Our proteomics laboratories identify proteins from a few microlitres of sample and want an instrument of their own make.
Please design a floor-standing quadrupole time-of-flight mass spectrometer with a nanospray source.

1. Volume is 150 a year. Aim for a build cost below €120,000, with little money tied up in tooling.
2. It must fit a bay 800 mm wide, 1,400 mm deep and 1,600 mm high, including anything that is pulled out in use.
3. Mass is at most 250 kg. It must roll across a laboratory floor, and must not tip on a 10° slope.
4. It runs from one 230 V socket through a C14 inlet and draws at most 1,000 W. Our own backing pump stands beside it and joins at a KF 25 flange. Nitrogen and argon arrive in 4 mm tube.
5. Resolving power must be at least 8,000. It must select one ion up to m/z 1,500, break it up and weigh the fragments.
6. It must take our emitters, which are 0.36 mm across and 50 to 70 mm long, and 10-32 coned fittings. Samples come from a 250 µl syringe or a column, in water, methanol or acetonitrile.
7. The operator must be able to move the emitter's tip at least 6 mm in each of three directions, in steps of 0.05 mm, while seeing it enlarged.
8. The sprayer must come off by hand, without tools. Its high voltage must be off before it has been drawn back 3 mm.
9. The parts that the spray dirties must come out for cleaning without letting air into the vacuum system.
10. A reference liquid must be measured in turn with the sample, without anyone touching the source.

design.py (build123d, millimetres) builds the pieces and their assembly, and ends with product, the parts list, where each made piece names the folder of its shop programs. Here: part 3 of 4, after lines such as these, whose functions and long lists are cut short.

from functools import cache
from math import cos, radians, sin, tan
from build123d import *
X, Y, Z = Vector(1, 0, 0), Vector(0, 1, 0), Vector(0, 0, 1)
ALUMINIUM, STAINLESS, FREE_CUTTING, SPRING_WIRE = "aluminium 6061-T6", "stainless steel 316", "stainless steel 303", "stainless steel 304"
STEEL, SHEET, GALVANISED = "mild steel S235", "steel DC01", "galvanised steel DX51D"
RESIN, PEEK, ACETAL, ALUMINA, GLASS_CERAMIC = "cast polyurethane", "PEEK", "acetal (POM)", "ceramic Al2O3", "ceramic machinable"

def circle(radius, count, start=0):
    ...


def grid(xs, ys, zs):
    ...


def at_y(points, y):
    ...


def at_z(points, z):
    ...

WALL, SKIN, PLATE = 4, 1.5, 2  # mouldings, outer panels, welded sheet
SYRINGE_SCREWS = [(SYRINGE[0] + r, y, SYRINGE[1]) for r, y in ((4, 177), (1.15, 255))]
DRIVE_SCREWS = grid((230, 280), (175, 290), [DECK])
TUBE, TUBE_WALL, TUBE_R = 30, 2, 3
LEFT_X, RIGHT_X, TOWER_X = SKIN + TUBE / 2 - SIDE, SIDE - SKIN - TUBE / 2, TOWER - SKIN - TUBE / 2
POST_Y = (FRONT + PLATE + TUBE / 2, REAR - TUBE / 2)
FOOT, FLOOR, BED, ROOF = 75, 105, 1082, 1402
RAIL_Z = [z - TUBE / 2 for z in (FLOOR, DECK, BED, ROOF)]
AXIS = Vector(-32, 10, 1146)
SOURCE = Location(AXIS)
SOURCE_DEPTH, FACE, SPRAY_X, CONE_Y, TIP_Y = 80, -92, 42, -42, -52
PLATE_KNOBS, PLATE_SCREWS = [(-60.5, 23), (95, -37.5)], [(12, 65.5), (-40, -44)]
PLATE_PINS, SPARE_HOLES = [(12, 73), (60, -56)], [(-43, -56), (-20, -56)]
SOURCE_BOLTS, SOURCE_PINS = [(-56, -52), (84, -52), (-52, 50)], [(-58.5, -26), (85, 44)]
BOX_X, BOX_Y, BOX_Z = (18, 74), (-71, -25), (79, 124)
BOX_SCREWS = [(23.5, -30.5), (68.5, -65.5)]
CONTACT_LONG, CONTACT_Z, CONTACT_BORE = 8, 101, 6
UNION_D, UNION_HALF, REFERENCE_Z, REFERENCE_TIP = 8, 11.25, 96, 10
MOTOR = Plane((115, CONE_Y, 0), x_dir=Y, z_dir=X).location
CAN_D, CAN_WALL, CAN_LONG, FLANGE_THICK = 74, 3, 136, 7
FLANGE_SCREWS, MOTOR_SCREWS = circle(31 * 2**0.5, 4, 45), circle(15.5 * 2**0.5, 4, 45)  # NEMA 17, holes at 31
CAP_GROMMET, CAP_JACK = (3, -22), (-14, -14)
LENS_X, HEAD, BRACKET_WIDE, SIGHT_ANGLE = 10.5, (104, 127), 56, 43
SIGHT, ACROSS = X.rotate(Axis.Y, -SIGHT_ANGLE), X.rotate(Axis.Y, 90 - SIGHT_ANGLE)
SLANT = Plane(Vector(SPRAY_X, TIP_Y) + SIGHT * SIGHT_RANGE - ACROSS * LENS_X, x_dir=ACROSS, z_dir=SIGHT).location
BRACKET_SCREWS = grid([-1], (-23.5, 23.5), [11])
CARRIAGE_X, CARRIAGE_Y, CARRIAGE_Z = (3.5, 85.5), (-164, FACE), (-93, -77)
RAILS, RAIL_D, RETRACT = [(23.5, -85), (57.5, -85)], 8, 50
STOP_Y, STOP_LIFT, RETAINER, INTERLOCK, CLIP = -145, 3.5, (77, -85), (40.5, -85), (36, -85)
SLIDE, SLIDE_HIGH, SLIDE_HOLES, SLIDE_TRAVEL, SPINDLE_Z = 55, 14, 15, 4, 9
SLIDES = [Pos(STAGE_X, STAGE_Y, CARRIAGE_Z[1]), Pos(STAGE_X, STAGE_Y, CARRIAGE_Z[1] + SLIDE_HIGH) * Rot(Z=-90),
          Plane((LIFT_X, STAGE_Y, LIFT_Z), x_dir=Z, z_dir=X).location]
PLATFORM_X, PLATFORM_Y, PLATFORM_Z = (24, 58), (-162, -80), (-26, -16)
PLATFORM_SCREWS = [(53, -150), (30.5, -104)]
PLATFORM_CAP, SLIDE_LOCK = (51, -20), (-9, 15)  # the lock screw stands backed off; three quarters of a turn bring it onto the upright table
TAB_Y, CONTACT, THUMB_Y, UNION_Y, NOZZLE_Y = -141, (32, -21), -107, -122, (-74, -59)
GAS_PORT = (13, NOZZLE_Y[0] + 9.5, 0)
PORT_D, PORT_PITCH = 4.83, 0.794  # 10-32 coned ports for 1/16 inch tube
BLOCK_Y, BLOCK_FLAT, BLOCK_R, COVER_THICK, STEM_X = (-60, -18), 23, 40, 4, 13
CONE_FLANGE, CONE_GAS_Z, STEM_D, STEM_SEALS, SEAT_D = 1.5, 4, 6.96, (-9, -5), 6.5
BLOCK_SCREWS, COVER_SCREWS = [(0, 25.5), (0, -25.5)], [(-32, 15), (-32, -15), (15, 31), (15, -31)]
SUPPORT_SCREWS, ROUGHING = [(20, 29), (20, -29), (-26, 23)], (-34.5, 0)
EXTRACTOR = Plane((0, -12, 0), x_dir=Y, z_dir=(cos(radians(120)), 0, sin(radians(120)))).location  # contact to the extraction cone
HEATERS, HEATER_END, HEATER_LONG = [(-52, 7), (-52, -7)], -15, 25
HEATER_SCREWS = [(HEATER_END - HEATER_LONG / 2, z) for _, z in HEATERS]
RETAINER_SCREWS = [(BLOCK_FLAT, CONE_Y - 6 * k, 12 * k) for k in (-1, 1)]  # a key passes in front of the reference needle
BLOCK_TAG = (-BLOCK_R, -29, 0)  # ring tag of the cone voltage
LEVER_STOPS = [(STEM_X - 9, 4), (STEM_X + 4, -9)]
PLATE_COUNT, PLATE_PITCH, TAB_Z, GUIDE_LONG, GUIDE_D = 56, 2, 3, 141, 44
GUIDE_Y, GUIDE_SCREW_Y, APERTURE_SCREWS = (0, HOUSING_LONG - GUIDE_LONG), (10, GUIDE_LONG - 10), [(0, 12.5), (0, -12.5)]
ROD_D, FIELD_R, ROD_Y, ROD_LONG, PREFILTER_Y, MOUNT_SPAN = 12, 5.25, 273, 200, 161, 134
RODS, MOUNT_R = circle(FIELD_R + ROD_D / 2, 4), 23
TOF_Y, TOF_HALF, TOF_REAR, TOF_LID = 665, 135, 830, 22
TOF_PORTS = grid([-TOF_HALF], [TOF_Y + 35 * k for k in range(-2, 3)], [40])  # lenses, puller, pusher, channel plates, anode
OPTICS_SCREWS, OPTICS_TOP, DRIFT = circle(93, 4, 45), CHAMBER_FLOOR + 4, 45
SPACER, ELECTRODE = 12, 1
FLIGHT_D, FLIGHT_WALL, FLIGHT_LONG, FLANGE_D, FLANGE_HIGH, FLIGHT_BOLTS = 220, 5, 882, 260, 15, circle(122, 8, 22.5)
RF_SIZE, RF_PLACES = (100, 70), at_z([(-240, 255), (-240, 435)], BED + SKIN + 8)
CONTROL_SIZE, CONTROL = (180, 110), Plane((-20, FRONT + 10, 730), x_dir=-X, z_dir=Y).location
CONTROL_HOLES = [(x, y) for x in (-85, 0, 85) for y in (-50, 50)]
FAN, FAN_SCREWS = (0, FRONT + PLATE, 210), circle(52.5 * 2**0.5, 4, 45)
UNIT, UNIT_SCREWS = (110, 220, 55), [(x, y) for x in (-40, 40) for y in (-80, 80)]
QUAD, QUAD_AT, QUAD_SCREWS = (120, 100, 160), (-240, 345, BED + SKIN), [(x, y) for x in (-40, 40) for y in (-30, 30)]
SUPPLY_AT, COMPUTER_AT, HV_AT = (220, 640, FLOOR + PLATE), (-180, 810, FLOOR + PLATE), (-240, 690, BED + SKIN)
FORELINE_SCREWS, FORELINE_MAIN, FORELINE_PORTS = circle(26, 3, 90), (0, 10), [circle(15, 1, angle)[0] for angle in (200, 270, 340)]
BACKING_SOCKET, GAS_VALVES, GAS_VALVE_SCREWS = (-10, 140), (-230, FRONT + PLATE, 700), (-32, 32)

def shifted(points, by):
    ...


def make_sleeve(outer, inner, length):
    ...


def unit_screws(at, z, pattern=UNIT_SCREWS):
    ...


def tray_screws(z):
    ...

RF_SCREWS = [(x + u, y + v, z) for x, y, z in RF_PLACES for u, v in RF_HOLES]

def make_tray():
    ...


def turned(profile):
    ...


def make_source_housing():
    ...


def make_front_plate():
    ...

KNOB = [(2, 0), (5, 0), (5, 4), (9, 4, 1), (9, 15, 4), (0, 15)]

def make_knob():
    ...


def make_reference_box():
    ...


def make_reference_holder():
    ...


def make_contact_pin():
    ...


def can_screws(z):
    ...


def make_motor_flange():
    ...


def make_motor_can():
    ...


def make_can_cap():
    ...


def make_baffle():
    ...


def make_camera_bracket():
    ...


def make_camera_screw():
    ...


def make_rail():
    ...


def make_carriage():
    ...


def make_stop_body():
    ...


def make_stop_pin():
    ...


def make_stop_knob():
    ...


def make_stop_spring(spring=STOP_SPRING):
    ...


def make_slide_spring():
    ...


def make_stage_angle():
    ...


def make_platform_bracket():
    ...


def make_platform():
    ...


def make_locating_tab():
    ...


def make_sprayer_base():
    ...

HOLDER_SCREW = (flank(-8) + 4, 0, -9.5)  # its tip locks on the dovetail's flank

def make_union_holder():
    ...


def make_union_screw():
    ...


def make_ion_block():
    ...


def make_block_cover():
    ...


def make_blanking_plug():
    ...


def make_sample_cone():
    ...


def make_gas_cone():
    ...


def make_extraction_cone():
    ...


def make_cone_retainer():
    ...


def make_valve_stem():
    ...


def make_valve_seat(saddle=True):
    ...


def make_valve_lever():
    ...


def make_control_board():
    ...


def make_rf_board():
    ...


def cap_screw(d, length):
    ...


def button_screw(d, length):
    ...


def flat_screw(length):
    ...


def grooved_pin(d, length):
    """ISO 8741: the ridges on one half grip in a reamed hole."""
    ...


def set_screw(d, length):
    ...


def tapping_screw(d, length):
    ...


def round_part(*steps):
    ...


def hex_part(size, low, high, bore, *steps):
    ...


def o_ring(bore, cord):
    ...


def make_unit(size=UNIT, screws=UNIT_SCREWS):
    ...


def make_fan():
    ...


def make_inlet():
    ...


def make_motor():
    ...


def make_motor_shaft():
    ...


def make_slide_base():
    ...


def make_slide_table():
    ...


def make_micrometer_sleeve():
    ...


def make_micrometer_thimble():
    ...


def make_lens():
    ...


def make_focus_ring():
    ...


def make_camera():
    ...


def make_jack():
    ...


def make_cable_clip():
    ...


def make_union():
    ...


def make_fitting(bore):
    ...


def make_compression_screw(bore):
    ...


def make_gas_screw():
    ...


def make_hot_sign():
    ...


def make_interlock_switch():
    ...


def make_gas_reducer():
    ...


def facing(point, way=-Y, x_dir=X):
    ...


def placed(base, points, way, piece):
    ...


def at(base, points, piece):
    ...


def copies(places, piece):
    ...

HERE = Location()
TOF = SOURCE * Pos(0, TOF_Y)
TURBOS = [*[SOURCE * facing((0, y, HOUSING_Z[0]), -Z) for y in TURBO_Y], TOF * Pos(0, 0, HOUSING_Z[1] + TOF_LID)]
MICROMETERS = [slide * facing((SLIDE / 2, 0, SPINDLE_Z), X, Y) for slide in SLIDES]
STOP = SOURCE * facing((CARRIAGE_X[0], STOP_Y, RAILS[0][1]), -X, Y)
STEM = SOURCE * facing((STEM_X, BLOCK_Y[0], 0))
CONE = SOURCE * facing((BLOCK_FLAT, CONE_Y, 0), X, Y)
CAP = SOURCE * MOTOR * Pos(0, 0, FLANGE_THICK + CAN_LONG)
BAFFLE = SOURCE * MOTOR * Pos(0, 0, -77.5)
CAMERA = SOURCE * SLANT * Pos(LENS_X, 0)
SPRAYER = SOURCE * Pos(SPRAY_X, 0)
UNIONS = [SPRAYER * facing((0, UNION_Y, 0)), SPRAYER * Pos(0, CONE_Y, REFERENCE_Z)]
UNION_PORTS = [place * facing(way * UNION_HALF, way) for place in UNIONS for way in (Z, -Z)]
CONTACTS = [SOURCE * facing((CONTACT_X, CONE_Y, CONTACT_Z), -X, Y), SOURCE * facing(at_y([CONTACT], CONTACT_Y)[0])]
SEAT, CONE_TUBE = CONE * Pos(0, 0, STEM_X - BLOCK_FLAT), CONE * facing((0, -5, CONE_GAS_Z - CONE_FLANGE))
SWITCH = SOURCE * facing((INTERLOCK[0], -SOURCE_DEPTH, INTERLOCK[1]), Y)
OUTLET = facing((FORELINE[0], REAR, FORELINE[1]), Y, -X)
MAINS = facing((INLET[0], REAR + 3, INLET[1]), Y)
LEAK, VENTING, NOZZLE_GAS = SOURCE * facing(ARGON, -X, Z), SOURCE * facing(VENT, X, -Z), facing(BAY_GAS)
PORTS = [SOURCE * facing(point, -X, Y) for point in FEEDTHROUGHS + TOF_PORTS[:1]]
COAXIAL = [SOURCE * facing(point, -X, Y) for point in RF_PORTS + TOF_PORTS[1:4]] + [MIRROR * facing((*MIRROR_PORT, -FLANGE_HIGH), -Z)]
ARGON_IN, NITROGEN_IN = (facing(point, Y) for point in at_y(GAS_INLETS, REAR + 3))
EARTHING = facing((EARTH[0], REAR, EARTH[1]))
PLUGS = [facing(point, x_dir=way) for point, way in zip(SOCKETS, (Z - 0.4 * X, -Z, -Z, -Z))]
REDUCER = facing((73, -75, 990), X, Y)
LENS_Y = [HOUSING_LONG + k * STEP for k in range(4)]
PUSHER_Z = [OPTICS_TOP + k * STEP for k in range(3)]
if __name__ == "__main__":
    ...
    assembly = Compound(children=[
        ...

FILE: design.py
        SOURCE * facing((-38.5, BLOCK_Y[1] / 2, 0), -X, Y) * make_blanking_plug(),  # Blanking plug-1
        SOURCE * EXTRACTOR * round_part((3, 6, 46)),  # Extractor contact-1
        *placed(SOURCE, at_y(SUPPORT_SCREWS, BLOCK_Y[1] + 5), Y, cap_screw(4, 20)),  # Support screw
        SOURCE * facing((0, -0.8, 0)) * o_ring(47, 2),  # Support seal-1
        SOURCE * facing((ROUGHING[0], -0.6, ROUGHING[1])) * o_ring(10, 1.5),  # Roughing seal-1
        SOURCE * facing((0, BLOCK_Y[1] + 0.8, 0)) * o_ring(34, 2),  # Block seal-1
        SOURCE * facing((0, BLOCK_Y[1], 0)) * make_extraction_cone(),  # Extraction cone-1
        SOURCE * make_ion_block(),  # Ion block-1
        *placed(SOURCE, at_y(BLOCK_SCREWS, BLOCK_Y[0] + 2), Y, cap_screw(5, 50)),  # Block screw
        *placed(SOURCE, [(HEATER_END, y, z) for y, z in HEATERS], X, round_part((6, 0, HEATER_LONG))),  # Heater
        *placed(SOURCE, at_y(HEATER_SCREWS, BLOCK_Y[0] + 1), Y, set_screw(3, 4)),  # Heater screw
        *placed(SOURCE, shifted([BLOCK_TAG], -0.8 * X), X, cap_screw(3, 6)),  # Tag screw
        SOURCE * make_block_cover(),  # Block cover-1
        *placed(SOURCE, at_y(COVER_SCREWS, BLOCK_Y[0] - COVER_THICK), Y, cap_screw(3, 10)),  # Block cover screw
        *placed(SOURCE, at_y(LEVER_STOPS, BLOCK_Y[0]), Y, grooved_pin(3, 10)),  # Lever stop
        STEM * make_valve_stem(),  # Valve stem-1
        *at(STEM, grid([0], [0], STEM_SEALS), o_ring(4.5, 1.5)),  # Stem seal
        SEAT * make_valve_seat(),  # Valve seat-1
        SEAT * Pos(0, 0, 4.8) * o_ring(4.8, 1),  # Seat seal-1
        STEM * Pos(0, 0, 7.5) * make_valve_lever(),  # Valve lever-1
        STEM * facing((0, 5, 7.5)) * round_part((2.04, 0, 10)),  # Lever pin-1
        CONE * Pos(0, 0, -2 * CONE_FLANGE - 0.4) * o_ring(8, 1),  # Cone seal-1
        CONE * Pos(0, 0, -2 * CONE_FLANGE) * make_sample_cone(),  # Sample cone-1
        CONE * Pos(0, 0, -CONE_FLANGE) * make_gas_cone(),  # Gas cone-1
        CONE_TUBE * make_sleeve(1.59, 1, 15),  # Cone gas tube-1
        CONE * make_cone_retainer(),  # Cone retainer-1
        *placed(SOURCE, shifted(RETAINER_SCREWS, 1.5 * X), -X, cap_screw(3, 6)),  # Retainer screw

        SOURCE * make_source_housing(),  # Source housing-1
        *placed(SOURCE, at_y(SOURCE_PINS, 12), Y, grooved_pin(6, 24)),  # Guide pin
        *placed(SOURCE, at_y(SOURCE_BOLTS, 10 - SOURCE_DEPTH), Y, cap_screw(5, 80)),  # Source bolt
        SOURCE * make_front_plate(),  # Front plate-1
        SOURCE * facing((98.5, FACE, -12)) * make_hot_sign(),  # Hot sign-1
        *placed(SOURCE, at_y(PLATE_PINS, FACE), -Y, grooved_pin(3, 20)),  # Plate pin
        *placed(SOURCE, at_y(PLATE_SCREWS, FACE), Y, flat_screw(20)),  # Plate screw
        *placed(SOURCE, at_y(PLATE_KNOBS, FACE), Y, make_knob()),  # Knob
        *placed(SOURCE, at_y(PLATE_KNOBS, FACE - 8), Y, round_part((4, -30, 0))),  # Plate stud
        *placed(SOURCE, at_y([RETAINER], CARRIAGE_Y[0]), Y, turned([(0, -80), (2, -80), *KNOB])),  # Retaining screw
        SOURCE * make_reference_box(),  # Reference box-1
        *at(SOURCE, at_z(BOX_SCREWS, BOX_Z[1] - 13), cap_screw(3, 40)),  # Box screw
        SPRAYER * Pos(0, CONE_Y, BOX_Z[0]) * make_reference_holder(),  # Reference holder-1
        SPRAYER * Pos(0, CONE_Y, REFERENCE_TIP) * make_sleeve(0.36, 0.02, REFERENCE_Z - REFERENCE_TIP - 0.25),  # Reference needle-1
        *copies(CONTACTS, make_contact_pin()),  # Contact pin
        *copies(CONTACTS, turned([(0, 9), (0.98, 9), (0.98, 3), (CONTACT_BORE / 2, 3), (CONTACT_BORE / 2, 18), (0, 18)])),  # Spray plug
        SOURCE * MOTOR * make_motor_flange(),  # Motor flange-1
        *at(SOURCE * MOTOR, at_z(FLANGE_SCREWS, FLANGE_THICK), cap_screw(4, 16)),  # Motor flange screw
        SOURCE * MOTOR * Pos(0, 0, FLANGE_THICK) * make_motor(),  # Motor-1
        SOURCE * MOTOR * Pos(0, 0, FLANGE_THICK) * make_motor_shaft(),  # Motor shaft-1
        *placed(SOURCE * MOTOR, at_z(MOTOR_SCREWS, 3.5), Z, cap_screw(3, 8)),  # Motor screw
        BAFFLE * make_baffle(),  # Baffle-1
        *placed(BAFFLE, [(6, 0, 65)], -X, set_screw(3, 4)),  # Baffle screw
        SOURCE * MOTOR * Pos(0, 0, FLANGE_THICK) * make_motor_can(),  # Motor can-1
        CAP * make_can_cap(),  # Can cap-1
        *[screw for point, way in can_screws(5 - CAN_LONG) + can_screws(-5) for screw in placed(CAP, [point], way, button_screw(3, 8))],  # Can screw
        CAP * Pos(CAP_GROMMET) * turned([(3, 0), (6, 0), (6, 2), (4.5, 2), (4.5, 6), (6, 6), (6, 8), (3, 8)]),  # Grommet-1
        CAP * Pos(*CAP_JACK, 6) * make_jack(),  # Camera jack-1
        CAP * Pos(CAP_JACK) * hex_part(11, -2, 2, 8),  # Jack nut-1
        *copies([CAP * Pos(*CAP_JACK, 8), CAMERA * Pos(10, 0, HEAD[1] + 17)], round_part((5.5, -9, 0), (8, 0, 20), (5, 20, 25))),  # Camera plug
        SOURCE * SLANT * make_camera_bracket(),  # Camera bracket-1
        *at(SOURCE * SLANT, BRACKET_SCREWS, cap_screw(4, 20)),  # Bracket screw
        CAMERA * make_camera(),  # Camera-1
        CAMERA * make_lens(),  # Lens-1
        CAMERA * make_focus_ring(),  # Focus ring-1
        *copies([CAMERA * facing(way * 30 + Z * sum(HEAD) / 2, way, Z) for way in (-Y, X)], make_camera_screw()),  # Camera screw

        *copies([SOURCE * facing(p) for p in at_y(RAILS, FACE + 6)], make_rail()),  # Rail
        *placed(SOURCE, at_y(RAILS, -SOURCE_DEPTH), -Y, cap_screw(5, 16)),  # Rail screw
        *placed(SOURCE, at_y(RAILS, CARRIAGE_Y[0] - RETRACT), Y, make_sleeve(10, 5.3, 1)),  # Rail washer
        *placed(SOURCE, at_y(RAILS, CARRIAGE_Y[0] - RETRACT - 1), Y, cap_screw(5, 10)),  # Rail end screw
        SWITCH * make_interlock_switch(),  # Interlock switch-1
        SWITCH * round_part((2.5, -12, -4)),  # Interlock plunger-1
        SOURCE * make_carriage(),  # Carriage-1
        STOP * make_stop_body(),  # Stop body-1
        STOP * make_stop_pin(),  # Stop pin-1
        STOP * Pos(0, 0, -8) * make_stop_spring(),  # Stop spring-1
        STOP * Pos(0, 0, 4.5) * make_stop_knob(),  # Stop knob-1
        SOURCE * facing((CLIP[0], CARRIAGE_Y[0], CLIP[1])) * make_cable_clip(),  # Cable clip-1
        *placed(SOURCE, at_y([CLIP], CARRIAGE_Y[0] - 1.5), Y, cap_screw(3, 8)),  # Clip screw
        *copies([SOURCE * slide for slide in SLIDES], make_slide_base()),  # Slide base
        *copies([SOURCE * slide for slide in SLIDES], make_slide_table()),  # Slide table
        *copies([SOURCE * slide * facing((-24, 0, 3.8), X, Y) for slide in SLIDES], make_slide_spring()),  # Slide spring
        *copies([SOURCE * slide * Pos(0, y, 3) for slide in SLIDES for y in (-SLIDE_HOLES, SLIDE_HOLES)], cap_screw(3, 8)),  # Slide screw
        *copies([SOURCE * slide * Pos(x, 0, SLIDE_HIGH + 3) for slide in SLIDES[1:] for x in (-SLIDE_HOLES, SLIDE_HOLES)], cap_screw(3, 8)),  # Table screw
        *copies([SOURCE * place for place in MICROMETERS], make_micrometer_sleeve()),  # Micrometer sleeve
        *copies([SOURCE * place for place in MICROMETERS], make_micrometer_thimble()),  # Micrometer thimble
        SOURCE * make_stage_angle(),  # Stage angle-1
        SOURCE * SLIDES[2] * facing((*SLIDE_LOCK, -18.5), -Z) * round_part((4, -25, 0), (9, 0, 5)),  # Slide lock screw-1
        SOURCE * make_platform_bracket(),  # Platform bracket-1
        SOURCE * make_platform(),  # Platform-1
        SOURCE * facing(at_y([PLATFORM_CAP], PLATFORM_Y[0])[0]) * round_part((4, -8, 0), (7, 0, 5), (5, 5, 13)),  # Platform cap-1
        *at(SOURCE, at_z(PLATFORM_SCREWS, PLATFORM_Z[1] - 5), cap_screw(3, 10)),  # Platform screw
        SOURCE * make_locating_tab(),  # Locating tab-1
        SPRAYER * facing((0, THUMB_Y, PLATFORM_Z[0] - 5), -Z) * round_part((4, -20, 0), (14, 0, 5)),  # Sprayer screw-1
        SPRAYER * make_sprayer_base(),  # Sprayer base-1
        SPRAYER * Pos(0, UNION_Y) * make_union_holder(),  # Union holder-1
        *placed(SPRAYER * Pos(0, UNION_Y), [HOLDER_SCREW], -X, set_screw(3, 4)),  # Holder screw
        *copies(UNIONS, make_union()),  # Union
        SPRAYER * Pos(0, UNION_Y, 10) * make_union_screw(),  # Union screw-1
        UNION_PORTS[0] * make_fitting(0.8),  # Inlet fitting-1
        *copies(UNION_PORTS[1:], make_fitting(0.35)),  # Fitting
        SPRAYER * facing((0, NOZZLE_Y[0], 0)) * make_compression_screw(0.35),  # Head screw-1
        SPRAYER * facing(GAS_PORT, X, Y) * make_gas_screw(),  # Gas screw-1
        SPRAYER * facing((0, TIP_Y - 2, 0)) * make_sleeve(1.59, 0.5, 9),  # Sheath-1
        SPRAYER * facing((0, TIP_Y, 0)) * make_sleeve(0.36, 0.02, TIP_Y - UNION_Y - 0.25),  # Emitter-1
        REDUCER * make_gas_reducer(),  # Gas reducer-1

        HERE * make_tray(),  # Tray-1
        *placed(HERE, tray_screws(BED + SKIN), -Z, tapping_screw(4.2, 9.5)),  # Tray screw
        *at(HERE, RF_PLACES, make_rf_board()),  # RF board
        CONTROL * make_control_board(),  # Control board-1
        *at(HERE, shifted(RF_SCREWS, -9.5 * Z), make_sleeve(4.2, 3, 9.5)),  # Tray standoff
        *at(CONTROL, at_z(CONTROL_HOLES, -10), make_sleeve(4.2, 3, 10)),  # Bulkhead standoff
        *at(HERE, shifted(RF_SCREWS, 1.6 * Z), cap_screw(3, 6)),  # Board screw
        *at(CONTROL, at_z(CONTROL_HOLES, 1.6), cap_screw(3, 6)),  # Board screw
        Pos(SUPPLY_AT) * make_unit(),  # Power supply-1
        Pos(COMPUTER_AT) * make_unit(),  # Digitiser-1
        Pos(HV_AT) * make_unit(),  # High-voltage unit-1
        Pos(QUAD_AT) * make_unit(QUAD, QUAD_SCREWS),  # Quadrupole supply-1
        *placed(HERE, unit_screws(SUPPLY_AT, FLOOR) + unit_screws(COMPUTER_AT, FLOOR), Z, cap_screw(4, 8)),  # Unit screw
        *placed(HERE, unit_screws(HV_AT, BED) + unit_screws(QUAD_AT, BED, QUAD_SCREWS), Z, cap_screw(4, 8)),  # Unit screw
        facing(FAN, Y) * make_fan(),  # Fan-1
        *at(facing(FAN, Y), at_z(FAN_SCREWS, 25), tapping_screw(4.2, 32)),  # Fan screw
        MAINS * make_inlet(),  # Mains inlet-1
        *at(MAINS, grid([0], (-20, 20), [3]), button_screw(3, 6)),  # Inlet screw

        EARTHING * Pos(0, 0, -3) * round_part((4, 0, 12)),  # Earth stud-1
        EARTHING * make_sleeve(8, 4.3, 1.5),  # Lock washer-1
        EARTHING * Pos(0, 0, 1.5) * hex_part(7, 0, 3.2, 4),  # Earth nut-1
    ])

    GREY, BLUE, DARK, BLACK = "#cfd0c8 paint", "#3d4a68 paint", "#1b1b1d paint", "black plastic"
    made = {
        (STEEL, DARK): "Tall post, Short post, Tower post, Side rail, Cross rail, Roof rail, Bearer, Foot plate",
        (SHEET, DARK): "Floor, Deck, Lower bulkhead, Upper bulkhead, Service panel",
        (SHEET, GREY): "Side panel, Hood, Rear panel",
        (GALVANISED, "zinc steel"): "Tray",
        (RESIN, GREY): "Lower front, Shoulder, Side shelf, Upper front, Door",
        (RESIN, BLUE): "Lower column, Column knee, Header",
        (ALUMINIUM, "aluminium"): "Analyser housing, Analyser lid, Flight housing, Flight lid, Flight tube, Flight flange, End cap, Foreline, Button",
        (ALUMINIUM, "nickel"): "Source housing, Front plate, Motor flange, Motor can, Can cap, Camera bracket, Stage angle, Platform bracket",
        (ALUMINIUM, DARK): "Socket panel",
        (ALUMINIUM, "black anodised aluminium"): "Carriage",
        (STAINLESS, "stainless steel"): "Ion block, Block cover, Sample cone, Gas cone, Extraction cone, Cone retainer, Baffle, Sprayer base, Union holder, Aperture plate, End aperture, "
        "Quadrupole rod, Prefilter rod, Optics plate, Pusher grid, Pusher plate, Mirror plate, Mirror ring, Mirror grid, Liner, Liner steady, Badge",
        (STAINLESS, "gold"): "Guide plate",
        (FREE_CUTTING, "stainless steel"): "Rail, Stop body, Stop pin, Camera screw, Contact pin, Locating tab, Cup washer",
        (SPRING_WIRE, "stainless steel"): "Stop spring, Slide spring",
        (PEEK, "#b9a88a plastic"): "Block support, Blanking plug, Valve stem, Valve lever, Guide support, Cell cover, Reference holder",
        (ACETAL, BLACK): "Knob, Stop knob, Reference box, Platform, Door guide",
        ("ABS", BLACK): "Port plug",
        ("PTFE", "white plastic"): "Valve seat",
        (ACETAL, "white plastic"): "Union screw",
        ("acrylic", "clear"): "Light pipe",
        (ALUMINA, "white plastic"): "Spacer, Mirror spacer",
        (GLASS_CERAMIC, "white plastic"): "Rod mount",
        ("FR4", "green plastic"): "Guide board, Divider board, Panel board, Control board, RF board",
    }
    standard = {
        "ISO4762 M3x6": "Guide board screw, Cell screw, Retainer screw, Board screw, Tag screw", "ISO4762 M3x40": "Box screw",
        "ISO4762 M3x8": "Detector screw, Motor screw, Clip screw, Slide screw, Table screw",
        "ISO4762 M3x10": "Rod screw, Block cover screw", "ISO4762 M4x6": "Aperture screw",
        "ISO4762 M4x8": "Drive screw, Unit screw", "ISO4762 M4x12": "Optics screw", "ISO4762 M4x16": "Mount screw, Motor flange screw",
        "ISO4762 M4x20": "Support screw, Bracket screw", "TAPPING 4.2x32": "Fan screw", "ISO4762 M5x10": "Rail end screw",
        "ISO4762 M5x16": "Rail screw", "ISO4762 M5x20": "Lid screw, Bay screw", "ISO4762 M5x35": "Flight lid screw", "ISO4762 M5x80": "Source bolt",
        "ISO4762 M6x25": "Flange bolt", "ISO4762 M6x30": "Joint bolt", "ISO4762 M5x50": "Block screw", "ISO4762 M8x25": "Pump bolt",
        "ISO4762 M8x16": "Bearer bolt", "ISO7380 M3x6": "Inlet screw", "ISO7380 M3x8": "Can screw", "ISO7380 M4x10": "Foreline screw",
        "TAPPING 4.2x9.5": "Left screw, Right screw, Rear screw, Tray screw, Gas valve screw", "ISO10642 M3x20": "Plate screw",
        "ISO4026 M3x4": "Baffle screw, Heater screw, Holder screw", "TAPPING 4.2x16": "Cover screw, Deck screw, Guide screw", "TAPPING 2.9x9.5": "Panel screw, Socket panel screw",
        "ROD M4x30": "Plate stud", "ISO4035 M12": "Castor nut",
        "ISO7089 M5": "Rail washer", "STANDOFF M3x9.5": "Tray standoff",
        "STANDOFF M3x10": "Bulkhead standoff", "CLINCH M5": "Bay nut", "STUD M4x12": "Earth stud", "ISO4032 M4": "Earth nut", "JACK 5.5x2.1": "Camera jack",
    }
    insulating = {"Stack screw": "ISO4762 M4x45", "Platform screw": "ISO4762 M3x10", "Mirror rod": "ROD M4x365", "Mirror nut": "ISO4032 M4"}
    o_rings = {"Pump seal": "110x3", "Joint seal": "100x3", "Tube seal": "220x3", "Support seal": "47x2", "Block seal": "34x2",
               "Roughing seal": "10x1.5", "Stem seal": "4.5x1.5", "Cone seal": "8x1", "Seat seal": "4.8x1"}

    def thread(d, pitch, start, end, male=True):
        ends = [point if isinstance(point, tuple) else (0, 0, point) for point in (start, end)]
        return {"male": male, "d": d, "pitch": pitch, "from": ends[0], "to": ends[1]}

    def tapped(d, pitch, points, depth):
        return [thread(d, pitch, tuple(point), tuple(Vector(point) + depth), False) for point in points]

    def unit(name, finish, material, grams, *threads, **more):
        return {"bought": name, "finish": finish, "material": material, "grams": grams, "threads": list(threads), **more}

    castor, slide, micrometer = "levelling castor 250 kg, M12 stem", "crossed-roller slide 55 x 55, 8 mm travel", "micrometer head, 0.5 mm a turn"
    motor, lens, drive = "stepper motor NEMA 17 with index sensor, 24 V 0.4 A", "zoom lens, C-mount", "syringe drive 24 V 5 W"
    syringe, operate, interlock = "syringe 250 ul", "key switch 12 x 12, 1 mm travel", "plunger microswitch 24 V 0.1 A, M6"
    unit_threads = tapped(4, 0.7, at_z(UNIT_SCREWS, 0), 9 * Z)
    mesh = "stainless wire mesh, 0.03 wire at 0.25 pitch, 77% open"
    table_threads = tapped(3, 0.5, grid((-SLIDE_HOLES, SLIDE_HOLES), [0], [SLIDE_HIGH]), -6.5 * Z)
    bought = {
        "Castor": unit(castor, DARK, "aluminium", 600, thread(12, 1.75, 0, 14)),
        "Castor wheel": unit(castor, BLACK, "PA6", 40),
        "Turbopump": unit("turbomolecular pump 250 l/s, DN100 ISO-F, with cooling fan and drive 24 V 120 W, run input and speed output", "aluminium", "aluminium", 6000),
        "Gauge": unit("wide-range vacuum gauge 24 V 2 W with set-point relay, M16 with bonded seal", "stainless steel", STAINLESS, 400, thread(16, 1.5, 0, -20)),
        "Feedthrough": unit("vacuum feedthrough, 8 pins, 500 V, M16 with bonded seal", "stainless steel", STAINLESS, 60, thread(16, 1.5, 0, -20)),
        "Coaxial feedthrough": unit("coaxial vacuum feedthrough, one shrouded pin, 10 kV, M16 with bonded seal", "stainless steel", STAINLESS, 60, thread(16, 1.5, 0, -20), thread(12, 1, 8, 20)),
        "Coaxial plug": unit("screened high-voltage plug, one pin, 10 kV, M12 coupling nut", "nickel", "brass", 20, thread(12, 1, 11, 20, False)),
        "Signal feedthrough": unit("SMA vacuum feedthrough, 50 ohm, M16 with bonded seal", "stainless steel", STAINLESS, 55, thread(16, 1.5, 0, -20), thread(6.35, 0.706, 8, 16)),
        "Preamplifier": unit("in-line SMA pulse preamplifier, 50 ohm, 2 GHz, fed over its output cable", "nickel", "brass", 35, thread(6.35, 0.706, 11, 16, False)),
        "Gas union": unit("bulkhead union for 4 mm tube, M10 with bonded seal", "stainless steel", STAINLESS, 25, thread(10, 1, 0, -20)),
        "Argon leak": unit("proportional solenoid leak valve 24 V 2 W, normally closed, to 1 ml/min, for 4 mm tube, M10 with bonded seal", "stainless steel", STAINLESS, 60, thread(10, 1, 0, -20)),
        "Vent valve": unit("solenoid vent valve 24 V 2 W, normally open, with filter and 0.3 mm orifice, M10 with bonded seal", "stainless steel", STAINLESS, 60, thread(10, 1, 0, -20)),
        "Gas valves": unit("two proportional solenoid valves 24 V 2 W on one base, normally closed, for 4 and 3 mm tube", "aluminium", "aluminium", 180),
        "Pusher mesh": unit(f"{mesh}, disc 54", "stainless steel", STAINLESS, 0.1),
        "Mirror mesh": unit(f"{mesh}, disc 144", "stainless steel", STAINLESS, 0.7),
        "Door rod": unit("hardened dowel pin ISO 8734 6 x 65", "steel", "bearing steel 100Cr6", 14),
        "Door bushing": unit("linear ball bushing LM6LUU, 6 x 12 x 35", "steel", "bearing steel 100Cr6", 16),
        "Gas regulator": unit("pressure regulator 0 to 2 bar, for 4 mm tube, M10 bulkhead", "nickel", "brass", 150, thread(10, 1, 0, -20)),
        "Hose fitting": unit("fitting for 10 mm tube, M10 with bonded seal", "stainless steel", STAINLESS, 15, thread(10, 1, 0, -10)),
        "Roughing fitting": unit("fitting for 20 x 16 hose, M16 with bonded seal", "stainless steel", STAINLESS, 45, thread(16, 1.5, 0, -12)),
        "Roughing elbow": unit("swivel elbow for 20 x 16 hose, M16 with bonded seal", "stainless steel", STAINLESS, 80, thread(16, 1.5, 0, -12)),
        "Extractor contact": unit("sealed spring contact 3 x 40, with solder cup", "gold", "brass", 2),
        "Lever stop": unit("grooved pin ISO 8741 3 x 10", "stainless steel", FREE_CUTTING, 0.6),
        "Mount pin": unit("grooved pin ISO 8741 3 x 10", "stainless steel", FREE_CUTTING, 0.6),
        "Plate pin": unit("grooved pin ISO 8741 3 x 20", "stainless steel", FREE_CUTTING, 1.1),
        "Guide pin": unit("grooved pin ISO 8741 6 x 24", "stainless steel", FREE_CUTTING, 5.4),
        "Lever pin": unit("grooved pin ISO 8740 2 x 10", "stainless steel", FREE_CUTTING, 0.3),
        "Retaining screw": unit("knob screw M4 x 80, head moulded on", BLACK, FREE_CUTTING, 11, thread(4, 0.7, 0, -80)),
        "Deck grommet": unit("grommet for a 24 mm hole", "black rubber", "rubber EPDM", 3),
        "Cell barb": unit("barb M3", "stainless steel", STAINLESS, 1, thread(3, 0.5, 0, -5)),
        "Gas reducer": unit("compression union, 4 mm to 1/16 inch", "stainless steel", STAINLESS, 15),
        "Detector": unit("microchannel plate detector 40 mm, 50 ohm", "stainless steel", STAINLESS, 200),
        "Analyser seal": unit("O-ring FKM 400 x 3", "black rubber", "rubber FKM", 17),
        "Flight seal": unit("O-ring FKM 267 x 3", "black rubber", "rubber FKM", 11),
        "Heater": unit("cartridge heater 6 x 25, 24 V 24 W, with thermistor and thermal cut-out", "stainless steel", STAINLESS, 5),
        "Motor": unit(motor, DARK, "steel", 260, *tapped(3, 0.5, at_z(MOTOR_SCREWS, 0), 6 * Z)),
        "Motor shaft": unit(motor, "steel", "steel", 5),
        "Grommet": unit("grommet for 6 mm cable", "black rubber", "rubber EPDM", 1),
        "Camera": unit("camera 12 V 1 W, C-mount", "#1c2740 paint", "aluminium", 70, thread(25.4, 0.794, HEAD[0], HEAD[0] + 6, False)),
        "Lens": unit(lens, BLACK, "aluminium", 180, thread(25.4, 0.794, HEAD[0], HEAD[0] + 4)),
        "Focus ring": unit(lens, BLACK, ACETAL, 12),
        "Camera plug": unit("barrel plug 5.5 x 2.1, moulded on", BLACK, "PVC", 4),
        "Socket": unit("panel socket, 7 pins or 5 kV, M12", "nickel", "brass", 12, thread(12, 1, 0, -14)),  # two of each kind, keyed apart
        "Socket nut": unit("panel nut M12 x 1", "nickel", "brass", 1.4, thread(12, 1, -6, -3, False)),
        "Union nut": unit("panel nut M10 x 1", "stainless steel", STAINLESS, 4, thread(10, 1, -8, -3, False)),
        "Jack nut": unit("panel nut M8 x 1", "nickel", "brass", 1.8, thread(8, 1, -2, 2, False)),
        "Plug": unit("angled push-pull plug, 7 pins or 5 kV", BLACK, "brass", 18),
        "Spray plug": unit("shrouded 2 mm spring socket, 10 kV, moulded on", BLACK, "silicone", 1),
        "Platform cap": unit("finger-tight blanking plug M4", "#c0281e plastic", "PA6", 0.5, thread(4, 0.7, 0, -8)),
        "Slide lock screw": unit("knurled thumb screw M4 x 25", "stainless steel", FREE_CUTTING, 5, thread(4, 0.7, 0, -25)),
        "Cable clip": unit("cable clip 5 mm", BLACK, "PA6", 1),
        "Slide base": unit(slide, "#8f8d90 paint", "aluminium", 70),
        "Slide table": unit(slide, "#8f8d90 paint", "aluminium", 60, *table_threads),
        "Micrometer sleeve": unit(micrometer, "chrome", "steel", 12, thread(4, 0.5, 16, 31, False)),
        "Micrometer thimble": unit(micrometer, "chrome", "steel", 18, thread(4, 0.5, 12, 36)),
        "Interlock switch": unit(interlock, BLACK, "PBT-GF30", 4, thread(6, 0.75, 0, -10.5)),
        "Interlock plunger": unit(interlock, "stainless steel", STAINLESS, 0.3),
        "Operate switch": unit(operate, BLACK, "PBT-GF30", 2),
        "Operate plunger": unit(operate, BLACK, "PBT-GF30", 0.3),
        "Union": unit("zero-dead-volume union, 10-32", "stainless steel", STAINLESS, 6, *[thread(PORT_D, PORT_PITCH, UNION_HALF * k, 6.25 * k, False) for k in (-1, 1)]),
        "Fitting": unit("finger-tight fitting, 10-32, with 1/16 inch sleeve for 360 um capillary", "#b9a88a plastic", "PEEK", 0.5, thread(PORT_D, PORT_PITCH, 3, -4.5)),
        "Inlet fitting": unit("finger-tight fitting, 10-32, with 1/16 inch sleeve for 1/32 inch tube", "#b9a88a plastic", "PEEK", 0.5, thread(PORT_D, PORT_PITCH, 3, -4.5)),
        "Head screw": unit("compression screw with polyimide adapter, 10-32", "stainless steel", STAINLESS, 2, thread(PORT_D, PORT_PITCH, 1, -3.5)),
        "Gas screw": unit("knurled finger-tight screw with PEEK ferrule, 10-32, for 1/16 inch tube, head 10 x 4", "stainless steel", STAINLESS, 3, thread(PORT_D, PORT_PITCH, 1, -3.5)),
        "Hot sign": unit("self-adhesive hot-surface sign ISO 7010 W017, 25 mm sides", "#f5c400 paint", "aluminium", 0.4),
        "Sheath": unit("capillary 1/16 inch x 0.5", "stainless steel", STAINLESS, 0.13),
        "Cone gas tube": unit("capillary 1/16 inch x 1", "stainless steel", STAINLESS, 0.15),
        "Reference needle": unit("fused silica emitter 360 um, cut to 86", "#b5772e plastic", "quartz glass", 0.02),
        "Emitter": unit("fused silica emitter 360 um x 70", "#b5772e plastic", "quartz glass", 0.02),
        "Syringe drive": unit(drive, "stainless steel", "aluminium", 1200, *tapped(4, 0.7, shifted(DRIVE_SCREWS, PLATE * Z), 9 * Z), *tapped(4, 0.7, SYRINGE_SCREWS[:1], 8 * X)),
        "Syringe pusher": unit(drive, BLACK, "acetal (POM)", 30, *tapped(4, 0.7, SYRINGE_SCREWS[1:], 10 * X)),
        "Sprayer screw": unit("knurled thumb screw M4 x 20", "#b9a88a plastic", PEEK, 1.3, thread(4, 0.7, 0, -20)),
        "Syringe screw": unit("knurled thumb screw M4 x 12", BLACK, "PA6", 1, thread(4, 0.7, 0, 12)),
        "Syringe": unit(syringe, "clear", "borosilicate glass 3.3", 9),
        "Syringe plunger": unit(syringe, "stainless steel", STAINLESS, 3),
        "Needle port": unit(syringe, "stainless steel", STAINLESS, 15),
        "Power supply": unit("power supply 230 V to 24 V 800 W, with a fuse in each of its outputs", "aluminium", "aluminium", 1800, *unit_threads),
        "Digitiser": unit("time-to-digital converter with preamplifier feed, computer and Ethernet, 24 V 24 W", DARK, "aluminium", 1200, *unit_threads),
        "High-voltage unit": unit("high-voltage supply and pulser, 12 outputs to 10 kV, spray outputs limited to 0.1 mA, 24 V 24 W", "aluminium", "aluminium", 2200, *unit_threads),
        "Quadrupole supply": unit("quadrupole RF and DC supply, 830 kHz to 5.5 kV peak to peak from each rod pair to earth, with six lens outputs to 200 V, 16-bit I2C control and enable input, 24 V 150 W", "aluminium", "aluminium", 2500,
                                  *tapped(4, 0.7, at_z(QUAD_SCREWS, 0), 9 * Z)),
        "Lock washer": unit("serrated lock washer DIN 6798 A 4.3", "zinc steel", "spring steel", 0.3),
        "Fan": unit("fan 120 mm, 24 V 5 W", BLACK, "PBT-GF30", 170),
        "Mains inlet": unit("mains inlet C14 with switch, fuse 6.3 A and filter", BLACK, "PA6-GF30 V0", 90),
    }
    pieces = {name: {"folder": name.lower().replace(" ", "_"), "material": material, "finish": finish}
              for (material, finish), names in made.items() for name in names.split(", ")}
    pieces |= {name: {"bought": size, "finish": "stainless steel"} for size, names in standard.items() for name in names.split(", ")}
    pieces |= {name: {"bought": size, "material": PEEK, "finish": "#b9a88a plastic"} for name, size in insulating.items()}
    pieces |= {name: {"bought": f"ORING {size}", "material": "rubber FKM"} for name, size in o_rings.items()} | bought

    def names(text):
        """Copies from "Rail 1-2, Carriage": a name alone is its first copy."""
        found = []
        for item in text.split(", "):
            name, _, numbers = item.rpartition(" ") if item[-1].isdigit() else (item, "", "1")
            first, last = numbers.partition("-")[::2]
            found += [f"{name}-{k}" for k in range(int(first), int(last or first) + 1)]
        return found

    def join(how, *pairs):
        return [[a, b, how] for these, those in pairs for a in names(these) for b in names(those)]

    def paired(how, these, those):
        return [[a, b, how] for a, b in zip(names(these), names(those))]

    def put(way, travel, *steps):
        return [{"put": [text] if text[0] == "@" else names(text), "from": tuple(way), "travel": travel} for text in steps]

    def led(text, *moves):
        return [{"put": [text] if text[0] == "@" else names(text), "path": [tuple(move) for move in moves]}]

    def group(name, *steps):
        return [{"group": name, "steps": sum(steps, [])}]

    def point(place, *at):
        return tuple((place * Pos(*at)).position)

    def direction(place, way=Z):
        return tuple((place * Pos(way)).position - place.position)

    def guide(k):
        plates, boards, screws = f"Guide plate {k * PLATE_COUNT + 1}-{(k + 1) * PLATE_COUNT}", 2 * k + 1, 4 * k + 1
        return (put(-X, 20, f"Guide board {boards}", plates, f"Guide support {boards}-{boards + 1}", f"Guide board {boards + 1}", f"Guide board screw {screws + 2}-{screws + 3}")
                + put(X, 20, f"Guide board screw {screws}-{screws + 1}"))

    def stage(k, way):
        return (group(f"slide {k}", put(-way, 15, f"Slide base {k}, Slide table {k}", f"Slide spring {k}")) + put(way, 60, f"@slide {k}", f"Slide screw {2 * k - 1}-{2 * k}")
                + put(direction(MICROMETERS[k - 1]), 50, f"Micrometer sleeve {k}, Micrometer thimble {k}"))

    def joint(name, kind, on, place, **more):
        return {"name": name, "type": kind, "on": on, "moves": name, "at": point(place), "axis": direction(place), **more}

    def stops(name, *ends):
        return [{"joint": name, "at": value, "between": names(pair)} for value, pair in ends]

    order = (
        put(Z, 100, "Foot plate 1-4", "Tall post 1-2, Short post 1-2") + put(-X, 60, "Side rail 1-4") + put(X, 60, "Side rail 5-6")
        + put(-Y, 60, "Cross rail 1, Cross rail 3") + put(Y, 60, "Cross rail 2, Cross rail 4") + put(Z, 60, "Deck", "Tower post 1-2")
        + put(X, 60, "Side rail 7-8") + put(Z, 60, "Roof rail 1-2, Bearer 1-2", "Floor") + put(-Y, 60, "Lower bulkhead, Upper bulkhead")
        + put(Y, 60, "Service panel") + put(-Z, 30, "Castor 1-4, Castor wheel 1-4")
        + led("Castor nut 1, Castor nut 3", 10 * Z, 120 * Y) + led("Castor nut 2, Castor nut 4", 10 * Z, -120 * Y) + put(Z, 20, "Deck grommet") + put(Z, 200, "Power supply, Digitiser") + put(-Z, 45, "Unit screw 1-4", "Unit screw 5-8")
        + group("mirror", put(Z, 20, "End cap", "Tube seal 1", "Mirror rod 1-3"), put(-Z, 40, "Coaxial feedthrough 8"),
                *[put(Z, 370, f"Mirror spacer {1 + 3 * k}-{3 + 3 * k}", plate) for k, plate in enumerate(["Mirror plate", *[f"Mirror ring {k}" for k in range(1, 11)]])],
                put(Z, 370, "Mirror spacer 34-36"), group("liner", put(Z, 20, "Mirror grid", "Liner", "Liner steady"), put(-Z, 20, "Mirror mesh")), put(Z, 30, "@liner", "Mirror nut 1-3"), put(-X, 20, "Divider board"))
        + group("flight tube", put(Z, 30, "Flight flange 1", "Flight tube", "Flight flange 2"))
        + group("grid 1", put(Z, 20, "Pusher grid 1", "Pusher mesh 1")) + group("grid 2", put(Z, 20, "Pusher grid 2", "Pusher mesh 2"))
        + group("flight", put(Z, 20, "Flight housing"), put(-Z, 30, "Tube seal 2", "@flight tube", "Flange bolt 9-12", "Flange bolt 13-16"), put(-Z, 900, "@mirror"),
                put(Z, 30, "Flange bolt 1-4", "Flange bolt 5-8"),
                put(Z, 110, "Optics plate", "Optics screw 1-4, Detector", "Detector screw 1-3, Spacer 7-10", "@grid 1", "Spacer 11-14", "@grid 2", "Spacer 15-18", "Pusher plate", "Stack screw 3-6"),
                put(-X, 40, "Feedthrough 4, Coaxial feedthrough 5-7, Signal feedthrough"), put(-Y, 20, "Joint seal"))
        + put(Z, 1300, "@flight") + put(-Z, 50, "Bearer bolt 2, Bearer bolt 4") + put(X, 40, "Vent valve", "Gauge")
        + group("guide", guide(0), put(Y, 20, "End aperture 1", "Aperture screw 1-2"))
        + group("cell", guide(1), put(Z, 20, "Cell cover 1", "Cell screw 1, Cell barb"), put(-Z, 20, "Cell cover 2", "Cell screw 2-3"), put(-Y, 20, "End aperture 2", "Aperture screw 3-4"),
                put(Y, 50, "End aperture 3", "Spacer 1-2", "Aperture plate 1", "Spacer 3-4", "Aperture plate 2", "Spacer 5-6", "Aperture plate 3", "Stack screw 1-2"))
        + group("quadrupole", put(Z, 20, "Rod mount 1-3"), put(Y, 220, "Prefilter rod 1-4", "Quadrupole rod 1-4"),
                *[put(Vector(x, 0, z).normalized(), 15, ", ".join(f"Rod screw {k + 4 * m}" for m in range(3))) for k, (x, z) in enumerate(RODS, 1)])
        + group("analyser", put(Z, 20, "Analyser housing"), put(-Y, 160, "@guide"), put(Y, 160, "@cell"), put(Z, 110, "Mount pin 1-6", "@quadrupole", "Mount screw 1-6"),
                put(-X, 40, "Feedthrough 1-3, Coaxial feedthrough 1-4, Argon leak, Roughing elbow"), put(-Y, 30, "Guide pin 1-2"))
        + put(-Y, 620, "@analyser") + led("Joint bolt 1-4", -35 * Y, 110 * Z) + put(-Z, 50, "Bearer bolt 1, Bearer bolt 3")
        + led("Analyser seal", 8 * Z, -600 * Y) + led("Analyser lid", 8 * Z, -600 * Y) + put(Z, 40, "Lid screw 1-8, Flight seal", "Flight lid", "Flight lid screw 1-4, Pump seal 3", "Turbopump 3", "Pump bolt 17-24")
        + put(-Z, 30, "Pump seal 1-2", "Turbopump 1") + put(-Z, 40, "Turbopump 2") + put(-Z, 168, "Pump bolt 1-8", "Pump bolt 9-16")
        + group("tray", put(Z, 20, "Tray"), put(-Z, 20, "Tray standoff 1-8"), put(Z, 20, "RF board 1-2", "Board screw 1-8, High-voltage unit, Quadrupole supply"), put(-Z, 20, "Unit screw 9-16"))
        + put(Z, 10, "@tray", "Tray screw 1-4") + put(-X, 12, "Coaxial plug 1-7, Preamplifier") + put(-Z, 12, "Coaxial plug 8") + put(-Y, 20, "Bulkhead standoff 1-6") + put(Y, 45, "Bay nut 1-2")
        + put(Y, 40, "Control board, Fan", "Board screw 9-14, Fan screw 1-4", "Gas valves", "Gas valve screw 1-2", "Mains inlet, Gas union 2, Gas regulator, Socket 5", "Inlet screw 1-2")
        + put(Y, 20, "Earth stud") + put(-Y, 70, "Foreline", "Lock washer", "Earth nut", "Union nut 2-3, Socket nut 5") + put(-Y, 25, "Hose fitting 1-3", "Roughing fitting") + put(Y, 20, "Foreline screw 1-3")
        + group("sockets", put(-Y, 40, "Socket panel", "Socket 1-4, Gas union 1"), put(Y, 30, "Socket nut 1-4, Union nut 1")) + put(-Y, 40, "@sockets", "Socket panel screw 1-4")
        + group("drive", put(Z, 20, "Syringe drive, Syringe pusher"), put(X, 12, "Syringe screw 2", "Syringe screw 1")) + put(Z, 120, "@drive", "Side shelf") + put(-Y, 250, "Shoulder, Column knee") + put(-Z, 55, "Drive screw 1-4", "Deck screw 1-5", "Deck screw 6-9")
        + put(-Y, 200, "Lower front, Lower column") + put(Y, 60, "Cover screw 1-9")
        + group("door guide", put(X, 40, "Door guide", "Door bushing 1-2")) + group("door", put(Y, 20, "Door", "@door guide"), put(X, 70, "Door rod 1-2"))
        + group("upper front", put(-Y, 20, "Upper front", "@door"), put(Y, 25, "Guide screw 1-2"))
        + group("panel", put(-Y, 20, "Panel board", "Operate switch, Operate plunger", "Button"))
        + group("header", put(-Y, 20, "Header", "Badge"), put(Y, 120, "Light pipe 1-2, Port plug", "@panel", "Panel screw 1-4"))
        + put(-Y, 150, "@upper front", "@header", "Cup washer 1-2", "Bay screw 1-2") + put(Y, 60, "Cover screw 10-15")
        + group("support", put(Y, 20, "Block support", "Support seal, Roughing seal"), put(-Y, 35, "Block seal, Extraction cone"), put(-X, 10, "Blanking plug"),
                put(direction(EXTRACTOR), 45, "Extractor contact"))
        + group("stem", put(-Y, 40, "Valve stem", "Stem seal 1", "Stem seal 2")) + group("seat", put(X, 10, "Valve seat", "Seat seal"))
        + group("gas cone", put(-Z, 10, "Gas cone", "Cone gas tube"))
        + group("ion block", put(-X, 30, "Ion block", "Heater 1-2, Tag screw"), put(-Y, 40, "Heater screw 1-2", "@stem", "Block cover", "Block cover screw 1-4, Lever stop 1-2", "Valve lever"),
                put(Z, 15, "Lever pin"), put(X, 25, "@seat", "Cone seal"))
        + put(-Y, 60, "@support", "Support screw 1-3", "@ion block", "Block screw 1-2")
        + group("motor", put(X, 30, "Motor flange", "Motor, Motor shaft"), put(-X, 20, "Motor screw 1-4", "Baffle"), put(Y, 10, "Baffle screw"))
        + group("camera", put(SIGHT, 30, "Camera bracket", "Camera"), put(-SIGHT, 120, "Lens, Focus ring"), put(-Y, 20, "Camera screw 1"), put(ACROSS, 20, "Camera screw 2"))
        + group("cap", put(X, 20, "Can cap", "Camera jack, Grommet"), put(-X, 25, "Jack nut"))
        + group("reference", put(Z, 15, "Union 2", "Fitting 2"), put(-Z, 25, "Fitting 3", "Reference needle"))
        + group("source", put(X, 90, "Source housing", "@motor", "Motor flange screw 1-4", "Motor can", "@cap", "Camera plug 1"),
                put(Y, 10, "Can screw 1, Can screw 3"), put(-Z, 10, "Can screw 2, Can screw 4"), put(Z, 110, "Reference holder", "@reference", "Reference box", "Box screw 1-2"),
                put(-X, 30, "Contact pin 1", "Spray plug 1"), put(SIGHT, 25, "@camera", "Bracket screw 1", "Bracket screw 2", "Camera plug 2"))
        + put(-Y, 120, "@source", "Source bolt 1-3")
        + group("cones", put(X, 20, "Sample cone", "@gas cone")) + led("@cones", 3.5 * X, -60 * Y) + put(-Y, 60, "Cone retainer") + put(X, 8, "Retainer screw 1-2")
        + group("stop", put(X, 30, "Stop body", "Stop spring", "Stop pin"), put(-X, 15, "Stop knob"))
        + group("platform", put(Z, 20, "Platform", "Locating tab"), put(-Y, 30, "Contact pin 2", "Spray plug 2, Platform cap"))
        + group("nozzle", put(Y, 20, "Sprayer base", "Sheath"))
        + group("sprayer", put(-Y, 40, "@nozzle", "Union holder"), put(X, 15, "Holder screw"), put(-Y, 25, "Union", "Inlet fitting"), put(Y, 12, "Fitting 1"), put(-Y, 9, "Head screw"),
                put(Y, 75, "Emitter"), put(X, 10, "Gas screw"), put(Z, 10, "Union screw"))
        + group("stage", put(Z, 20, "Carriage"), stage(1, Z), stage(2, Z), put(Z, 70, "Stage angle", "Table screw 1-2"), stage(3, X), put(-X, 20, "Slide lock screw"),
                group("bracket", put(-Z, 25, "Platform bracket", "Sprayer screw")), put(X, 50, "@bracket", "Table screw 3-4"),
                put(Z, 20, "@platform", "Platform screw 1-2", "@sprayer"), put(-Y, 15, "Cable clip", "Clip screw"))
        + group("front plate", put(-Y, 25, "Front plate", "Plate pin 1-2, Rail 1-2, Hot sign"), put(Y, 25, "Rail screw 1-2, Interlock switch, Interlock plunger"))
        + put(-Y, 40, "@front plate", "Plate screw 1-2, Plate stud 1-2", "Knob 1-2") + put(-Y, 140, "@stage", "Rail washer 1-2", "Rail end screw 1-2", "Retaining screw")
        + put(-X, 30, "@stop") + led("Plug 1", -22 * Y, -260 * Z) + led("Plug 2-4", -22 * Y, -122 * Z) + put(-Y, 30, "Gas reducer")
        + group("syringe", put(Y, 60, "Syringe, Syringe plunger, Needle port")) + put(Z, 30, "@syringe")
        + put(Z, 540, "Hood") + put(-X, 40, "Side panel 2", "Left screw 1-12") + put(X, 40, "Side panel 1", "Right screw 1-12") + put(Y, 20, "Rear panel", "Rear screw 1-6")
    )

    # Wiring and hoses
    def end(copy, by, at, out, **more):
        return {"on": copy, "by": by, "at": tuple(at), "out": tuple(out), **more}

    def on_board(board, ref, **more):
        return {"board": board, "ref": ref, **more}

    def control(ref):
        return on_board("Control board-1", ref, keyed="label")

    def supply(k, high=28):
        return end("Power supply-1", "ferrule", Vector(SUPPLY_AT) + (18 * k - 45, -UNIT[1] / 2, high), -Y)

    def digitiser(by, k, high=28):
        return end("Digitiser-1", by, Vector(COMPUTER_AT) + (30 * k, -UNIT[1] / 2, high), -Y, row=tuple(X))

    def quadrupole(by, face, along, high):
        """A socket on one side of the quadrupole supply."""
        row = Y if face == X else X
        return end("Quadrupole supply-1", by, Vector(QUAD_AT) + face * abs(face.dot(Vector(QUAD))) / 2 + row * along + Z * high, face, row=tuple(row), keyed="label")

    def high_voltage(by, k, way=-Y):
        return end("High-voltage unit-1", by, Vector(HV_AT) + way * UNIT[1] / 2 + (27 * k - 40, 0, 38), way, row=tuple(X))

    def on_place(copy, by, place, z, sign=1, **more):
        return end(copy, by, point(place, 0, 0, z), direction(place, sign * Z), **more)

    unions = {"Argon leak-1": LEAK, "Gas union-1": NOZZLE_GAS, "Gas union-2": ARGON_IN, "Gas regulator-1": NITROGEN_IN}

    def port(k, inside=False):
        """The solder cups of a feedthrough for the guides and lenses, which carry 300 V at most."""
        z, sign = (-27, -1) if inside else (16, 1)
        return on_place(f"Feedthrough-{k}", "solder", PORTS[k - 1], z, sign, pins={str(pin): point(PORTS[k - 1], *cup, z) for pin, cup in enumerate(circle(4, 8), 1)})

    def live_pin(k):
        return on_place(f"Coaxial feedthrough-{k}", "weld", COAXIAL[k - 1], -27, -1)

    def screened(name, k, start, *way):
        """A kilovolt lead of its own, from its supply to the plug of a coaxial feedthrough; the screen is its return."""
        finish = on_place(f"Coaxial feedthrough-{k}", "mould", COAXIAL[k - 1], 42, drawn=f"Coaxial plug-{k}")
        return cable(f"{name} supply", "screened high-voltage cable 10 kV", 5, start, finish, *way, nets=LIVE[k - 1], amps=1 if k < 5 else 0.001)

    def optics_outlet(k):
        return end("High-voltage unit-1", "mould", (HV_AT[0] - 30, AXIS.Y + TOF_PORTS[k][1], HV_AT[2] + UNIT[2]), Z)

    def spray_plug(k):
        return on_place(f"Contact pin-{k}", "mould", CONTACTS[k - 1], 18, drawn=f"Spray plug-{k}")

    def coil(copy, place):
        return end(copy, "lead", point(place, 26, 0, 17), direction(place, X))

    def gas_valve(x, way):
        return end("Gas valves-1", "fitting", Vector(GAS_VALVES) + (x, 13, 0) + way * 15, way)

    def union(copy, behind=False):
        return on_place(copy, "fitting", unions[copy], *((-26, -1) if behind else (24 if copy == "Argon leak-1" else 10,)))

    def socket(k):
        return on_place(f"Socket-{k}", "solder", PLUGS[k - 1], -14, -1, pitch=1.5)

    def plug(k):
        return end(f"Socket-{k}", "mould", point(PLUGS[k - 1], 14, 0, 20), direction(PLUGS[k - 1], X), drawn=f"Plug-{k}")

    def foreline(k):
        return on_place(f"Hose fitting-{k}", "fitting", OUTLET * Pos(FORELINE_PORTS[k - 1]), -44, -1)

    def pump_lead(k, x=22):
        return end(f"Turbopump-{k}", "lead", point(TURBOS[k - 1], x, -37, 150), -Z)

    def barb(k):
        return end(f"Turbopump-{k}", "fitting", point(TURBOS[k - 1], -68, 0, 125), -X)

    def cable(name, kind, d, start, finish, *way, nets="", amps=0.2, after="Gas reducer-1"):
        """One cable or hose; way: its free lengths, holds and leading points; nets: its cores, pin to like pin."""
        colours = "red black white blue green yellow grey violet".split()
        cores = [[net, str(pin), str(pin), colours[pin - 1], amps] for pin, net in enumerate(nets.split(), 1)]
        holds = {f"hold{k}": item for k, item in enumerate(way) if isinstance(item, dict)}
        run = [f"hold{k}" if isinstance(item, dict) else item for k, item in enumerate(way)]
        return {"name": name, "after": after, "ends": {"a": start, "b": finish}, "holds": holds, "runs": [["a", *run, "b"]],
                "cables": [{"kind": kind, "d": d, "from": "a", "to": "b", **({"cores": cores} if cores else {})}]}

    def leads(name, after, ends, runs, *wires, size="AWG24 PTFE", amps=0.2, **holds):
        """Single wires, as "net from to colour"; white if none is named."""
        return {"name": name, "after": after, "ends": ends, "holds": holds, "runs": runs,
                "wires": [[*wire.split()[:3], f"{size} {(wire.split() + ['white'])[3]}", amps] for wire in wires]}

    def like_pins(nets, to="b"):
        return [f"{net} a.{pin} {to}.{pin}" for pin, net in enumerate(nets.split(), 1)]

    def hold(at, along, **by):
        return {"at": tuple(at), "along": tuple(along), **by}

    def on_rail(x):
        return hold((x, POST_Y[0] + TUBE / 2 + 3, RAIL_Z[1]), Z, by="tape", on="Cross rail-3")

    def on_side(y):
        return hold((TOWER_X - TUBE / 2 - 2.5, y, RAIL_Z[2]), Z, by="tape", on="Side rail-7")

    def on_floor(x):
        first, second = (hold((x, y, FLOOR + PLATE + 2.5), -Y, by="tape", on="Floor-1") for y in (760, 260))
        return first, 500, second

    def spine(angle, d, way):
        """Two tapes that hold a run along the flight tube."""
        x, y = circle((FLIGHT_D + d + 1) / 2, 1, angle)[0]
        first, second = (hold((AXIS.X + x, AXIS.Y + TOF_Y + y, 600 + k * way.Z * 200), way, by="tape", on="Flight tube-1") for k in (-1, 1))
        return first, 400, second

    def guide_leads(k, fork):
        """Feeds the boards on both sides of a guide."""
        ends = {"a": port(2 * k - 1, True), "b": on_board(f"Guide board-{2 * k}", "J1", out=tuple(-X)), "c": on_board(f"Guide board-{2 * k - 1}", "J1", out=tuple(X))}
        over = [tuple(AXIS + (x, GUIDE_Y[k - 1] + 86, z)) for x, z in ((-8, 30), (27, 16), (30, -4))]
        return leads(f"Guide {k}", "@analyser", ends, [["a", 21, "y"], ["y", 36, "b"], ["y", 118, *over, "c"]],
                     *like_pins(WAVE), *like_pins(WAVE, "c"), y=hold((-72, fork, 1161), X))

    def rod_leads(name, k, y, *lengths):
        """One phase, from its feedthrough to two opposite rods."""
        ways = {1: [(-20, 36), (24, 27)], 3: []} if k % 2 else {2: [(-30, 20), (-12, 31)], 4: [(-24, -25)]}
        backs = circle(FIELD_R + ROD_D, 4)
        ends = {f"rod{n}": end(f"{name}-{n}", "weld", AXIS + (x, y, z), Vector(x, 0, z).normalized()) for n, (x, z) in enumerate(backs, 1) if n in ways}
        runs = [["y", free, *[tuple(AXIS + (x, y + 3, z)) for x, z in way], f"rod{n}"] for (n, way), free in zip(ways.items(), lengths)]
        return leads(f"{name} {LIVE[k - 1][-1]}", "@analyser", {"a": live_pin(k), **ends}, [["a", 11, "y"], *runs], *[f"{LIVE[k - 1]} a.1 {rod}.1" for rod in ends],
                     size=HV_WIRE, amps=1, y=hold(point(COAXIAL[k - 1], 0, 0, -38), X))

    POWER, WAVE, OPTICS = "+24V GND", "RF_A RF_B P1 P2 P3", "FLIGHT LENS1 LENS2 LENS3 LENS4"
    LIVE, HV_WIRE = "PRE_A PRE_B ROD_A ROD_B PULL PUSH PLATES V0".split(), "AWG24 PTFE 10 kV"
    HV_CABLE, FLEX, HOSE, GAS_TUBE = "black high-voltage cable 10 kV", "2x0.75 cable", "clear PU hose", "clear PTFE hose"
    electrodes = [end(copy, "weld", point(TOF, -32, -DRIFT, z + SPACER + 0.5), -X) for copy, z in zip(names("Pusher grid 1-2, Pusher plate"), PUSHER_Z)]
    lenses = {f"lens{k}": end(f"Aperture plate-{k}" if k else "End aperture-3", "weld", AXIS + (x, y + 0.5, z), Vector(x, 12 * (k == 0), z).normalized(), after="Stack screw-1")
              for k, (y, (x, z)) in enumerate(zip(LENS_Y, circle(17, 12, 120)))}
    heaters = {f"heater{k}": end(f"Heater-{k}", "lead", AXIS + (HEATER_END - HEATER_LONG, y, z), -X) for k, (y, z) in enumerate(HEATERS, 1)}
    harnesses = [
        cable("Reference voltage", HV_CABLE, 4, spray_plug(1), plug(1),
              340, (-52, -40, 1282), (-22, -52, 1322), (26, -54, 1334), (66, -38, 1320), (88, 10, 1316), nets="REFERENCE", amps=0.001),
        cable("Emitter voltage", HV_CABLE, 4.6, spray_plug(2), plug(2),
              90, (8, -180, 1108), hold(AXIS + (CLIP[0] + 8, CARRIAGE_Y[0] - 4.5, CLIP[1]), -Z, by="Cable clip-1"),
              365, (22, -148, 1012), (45, -110, 995), (88, -30, 1030), (105, 50, 1075), nets="EMITTER", amps=0.001),
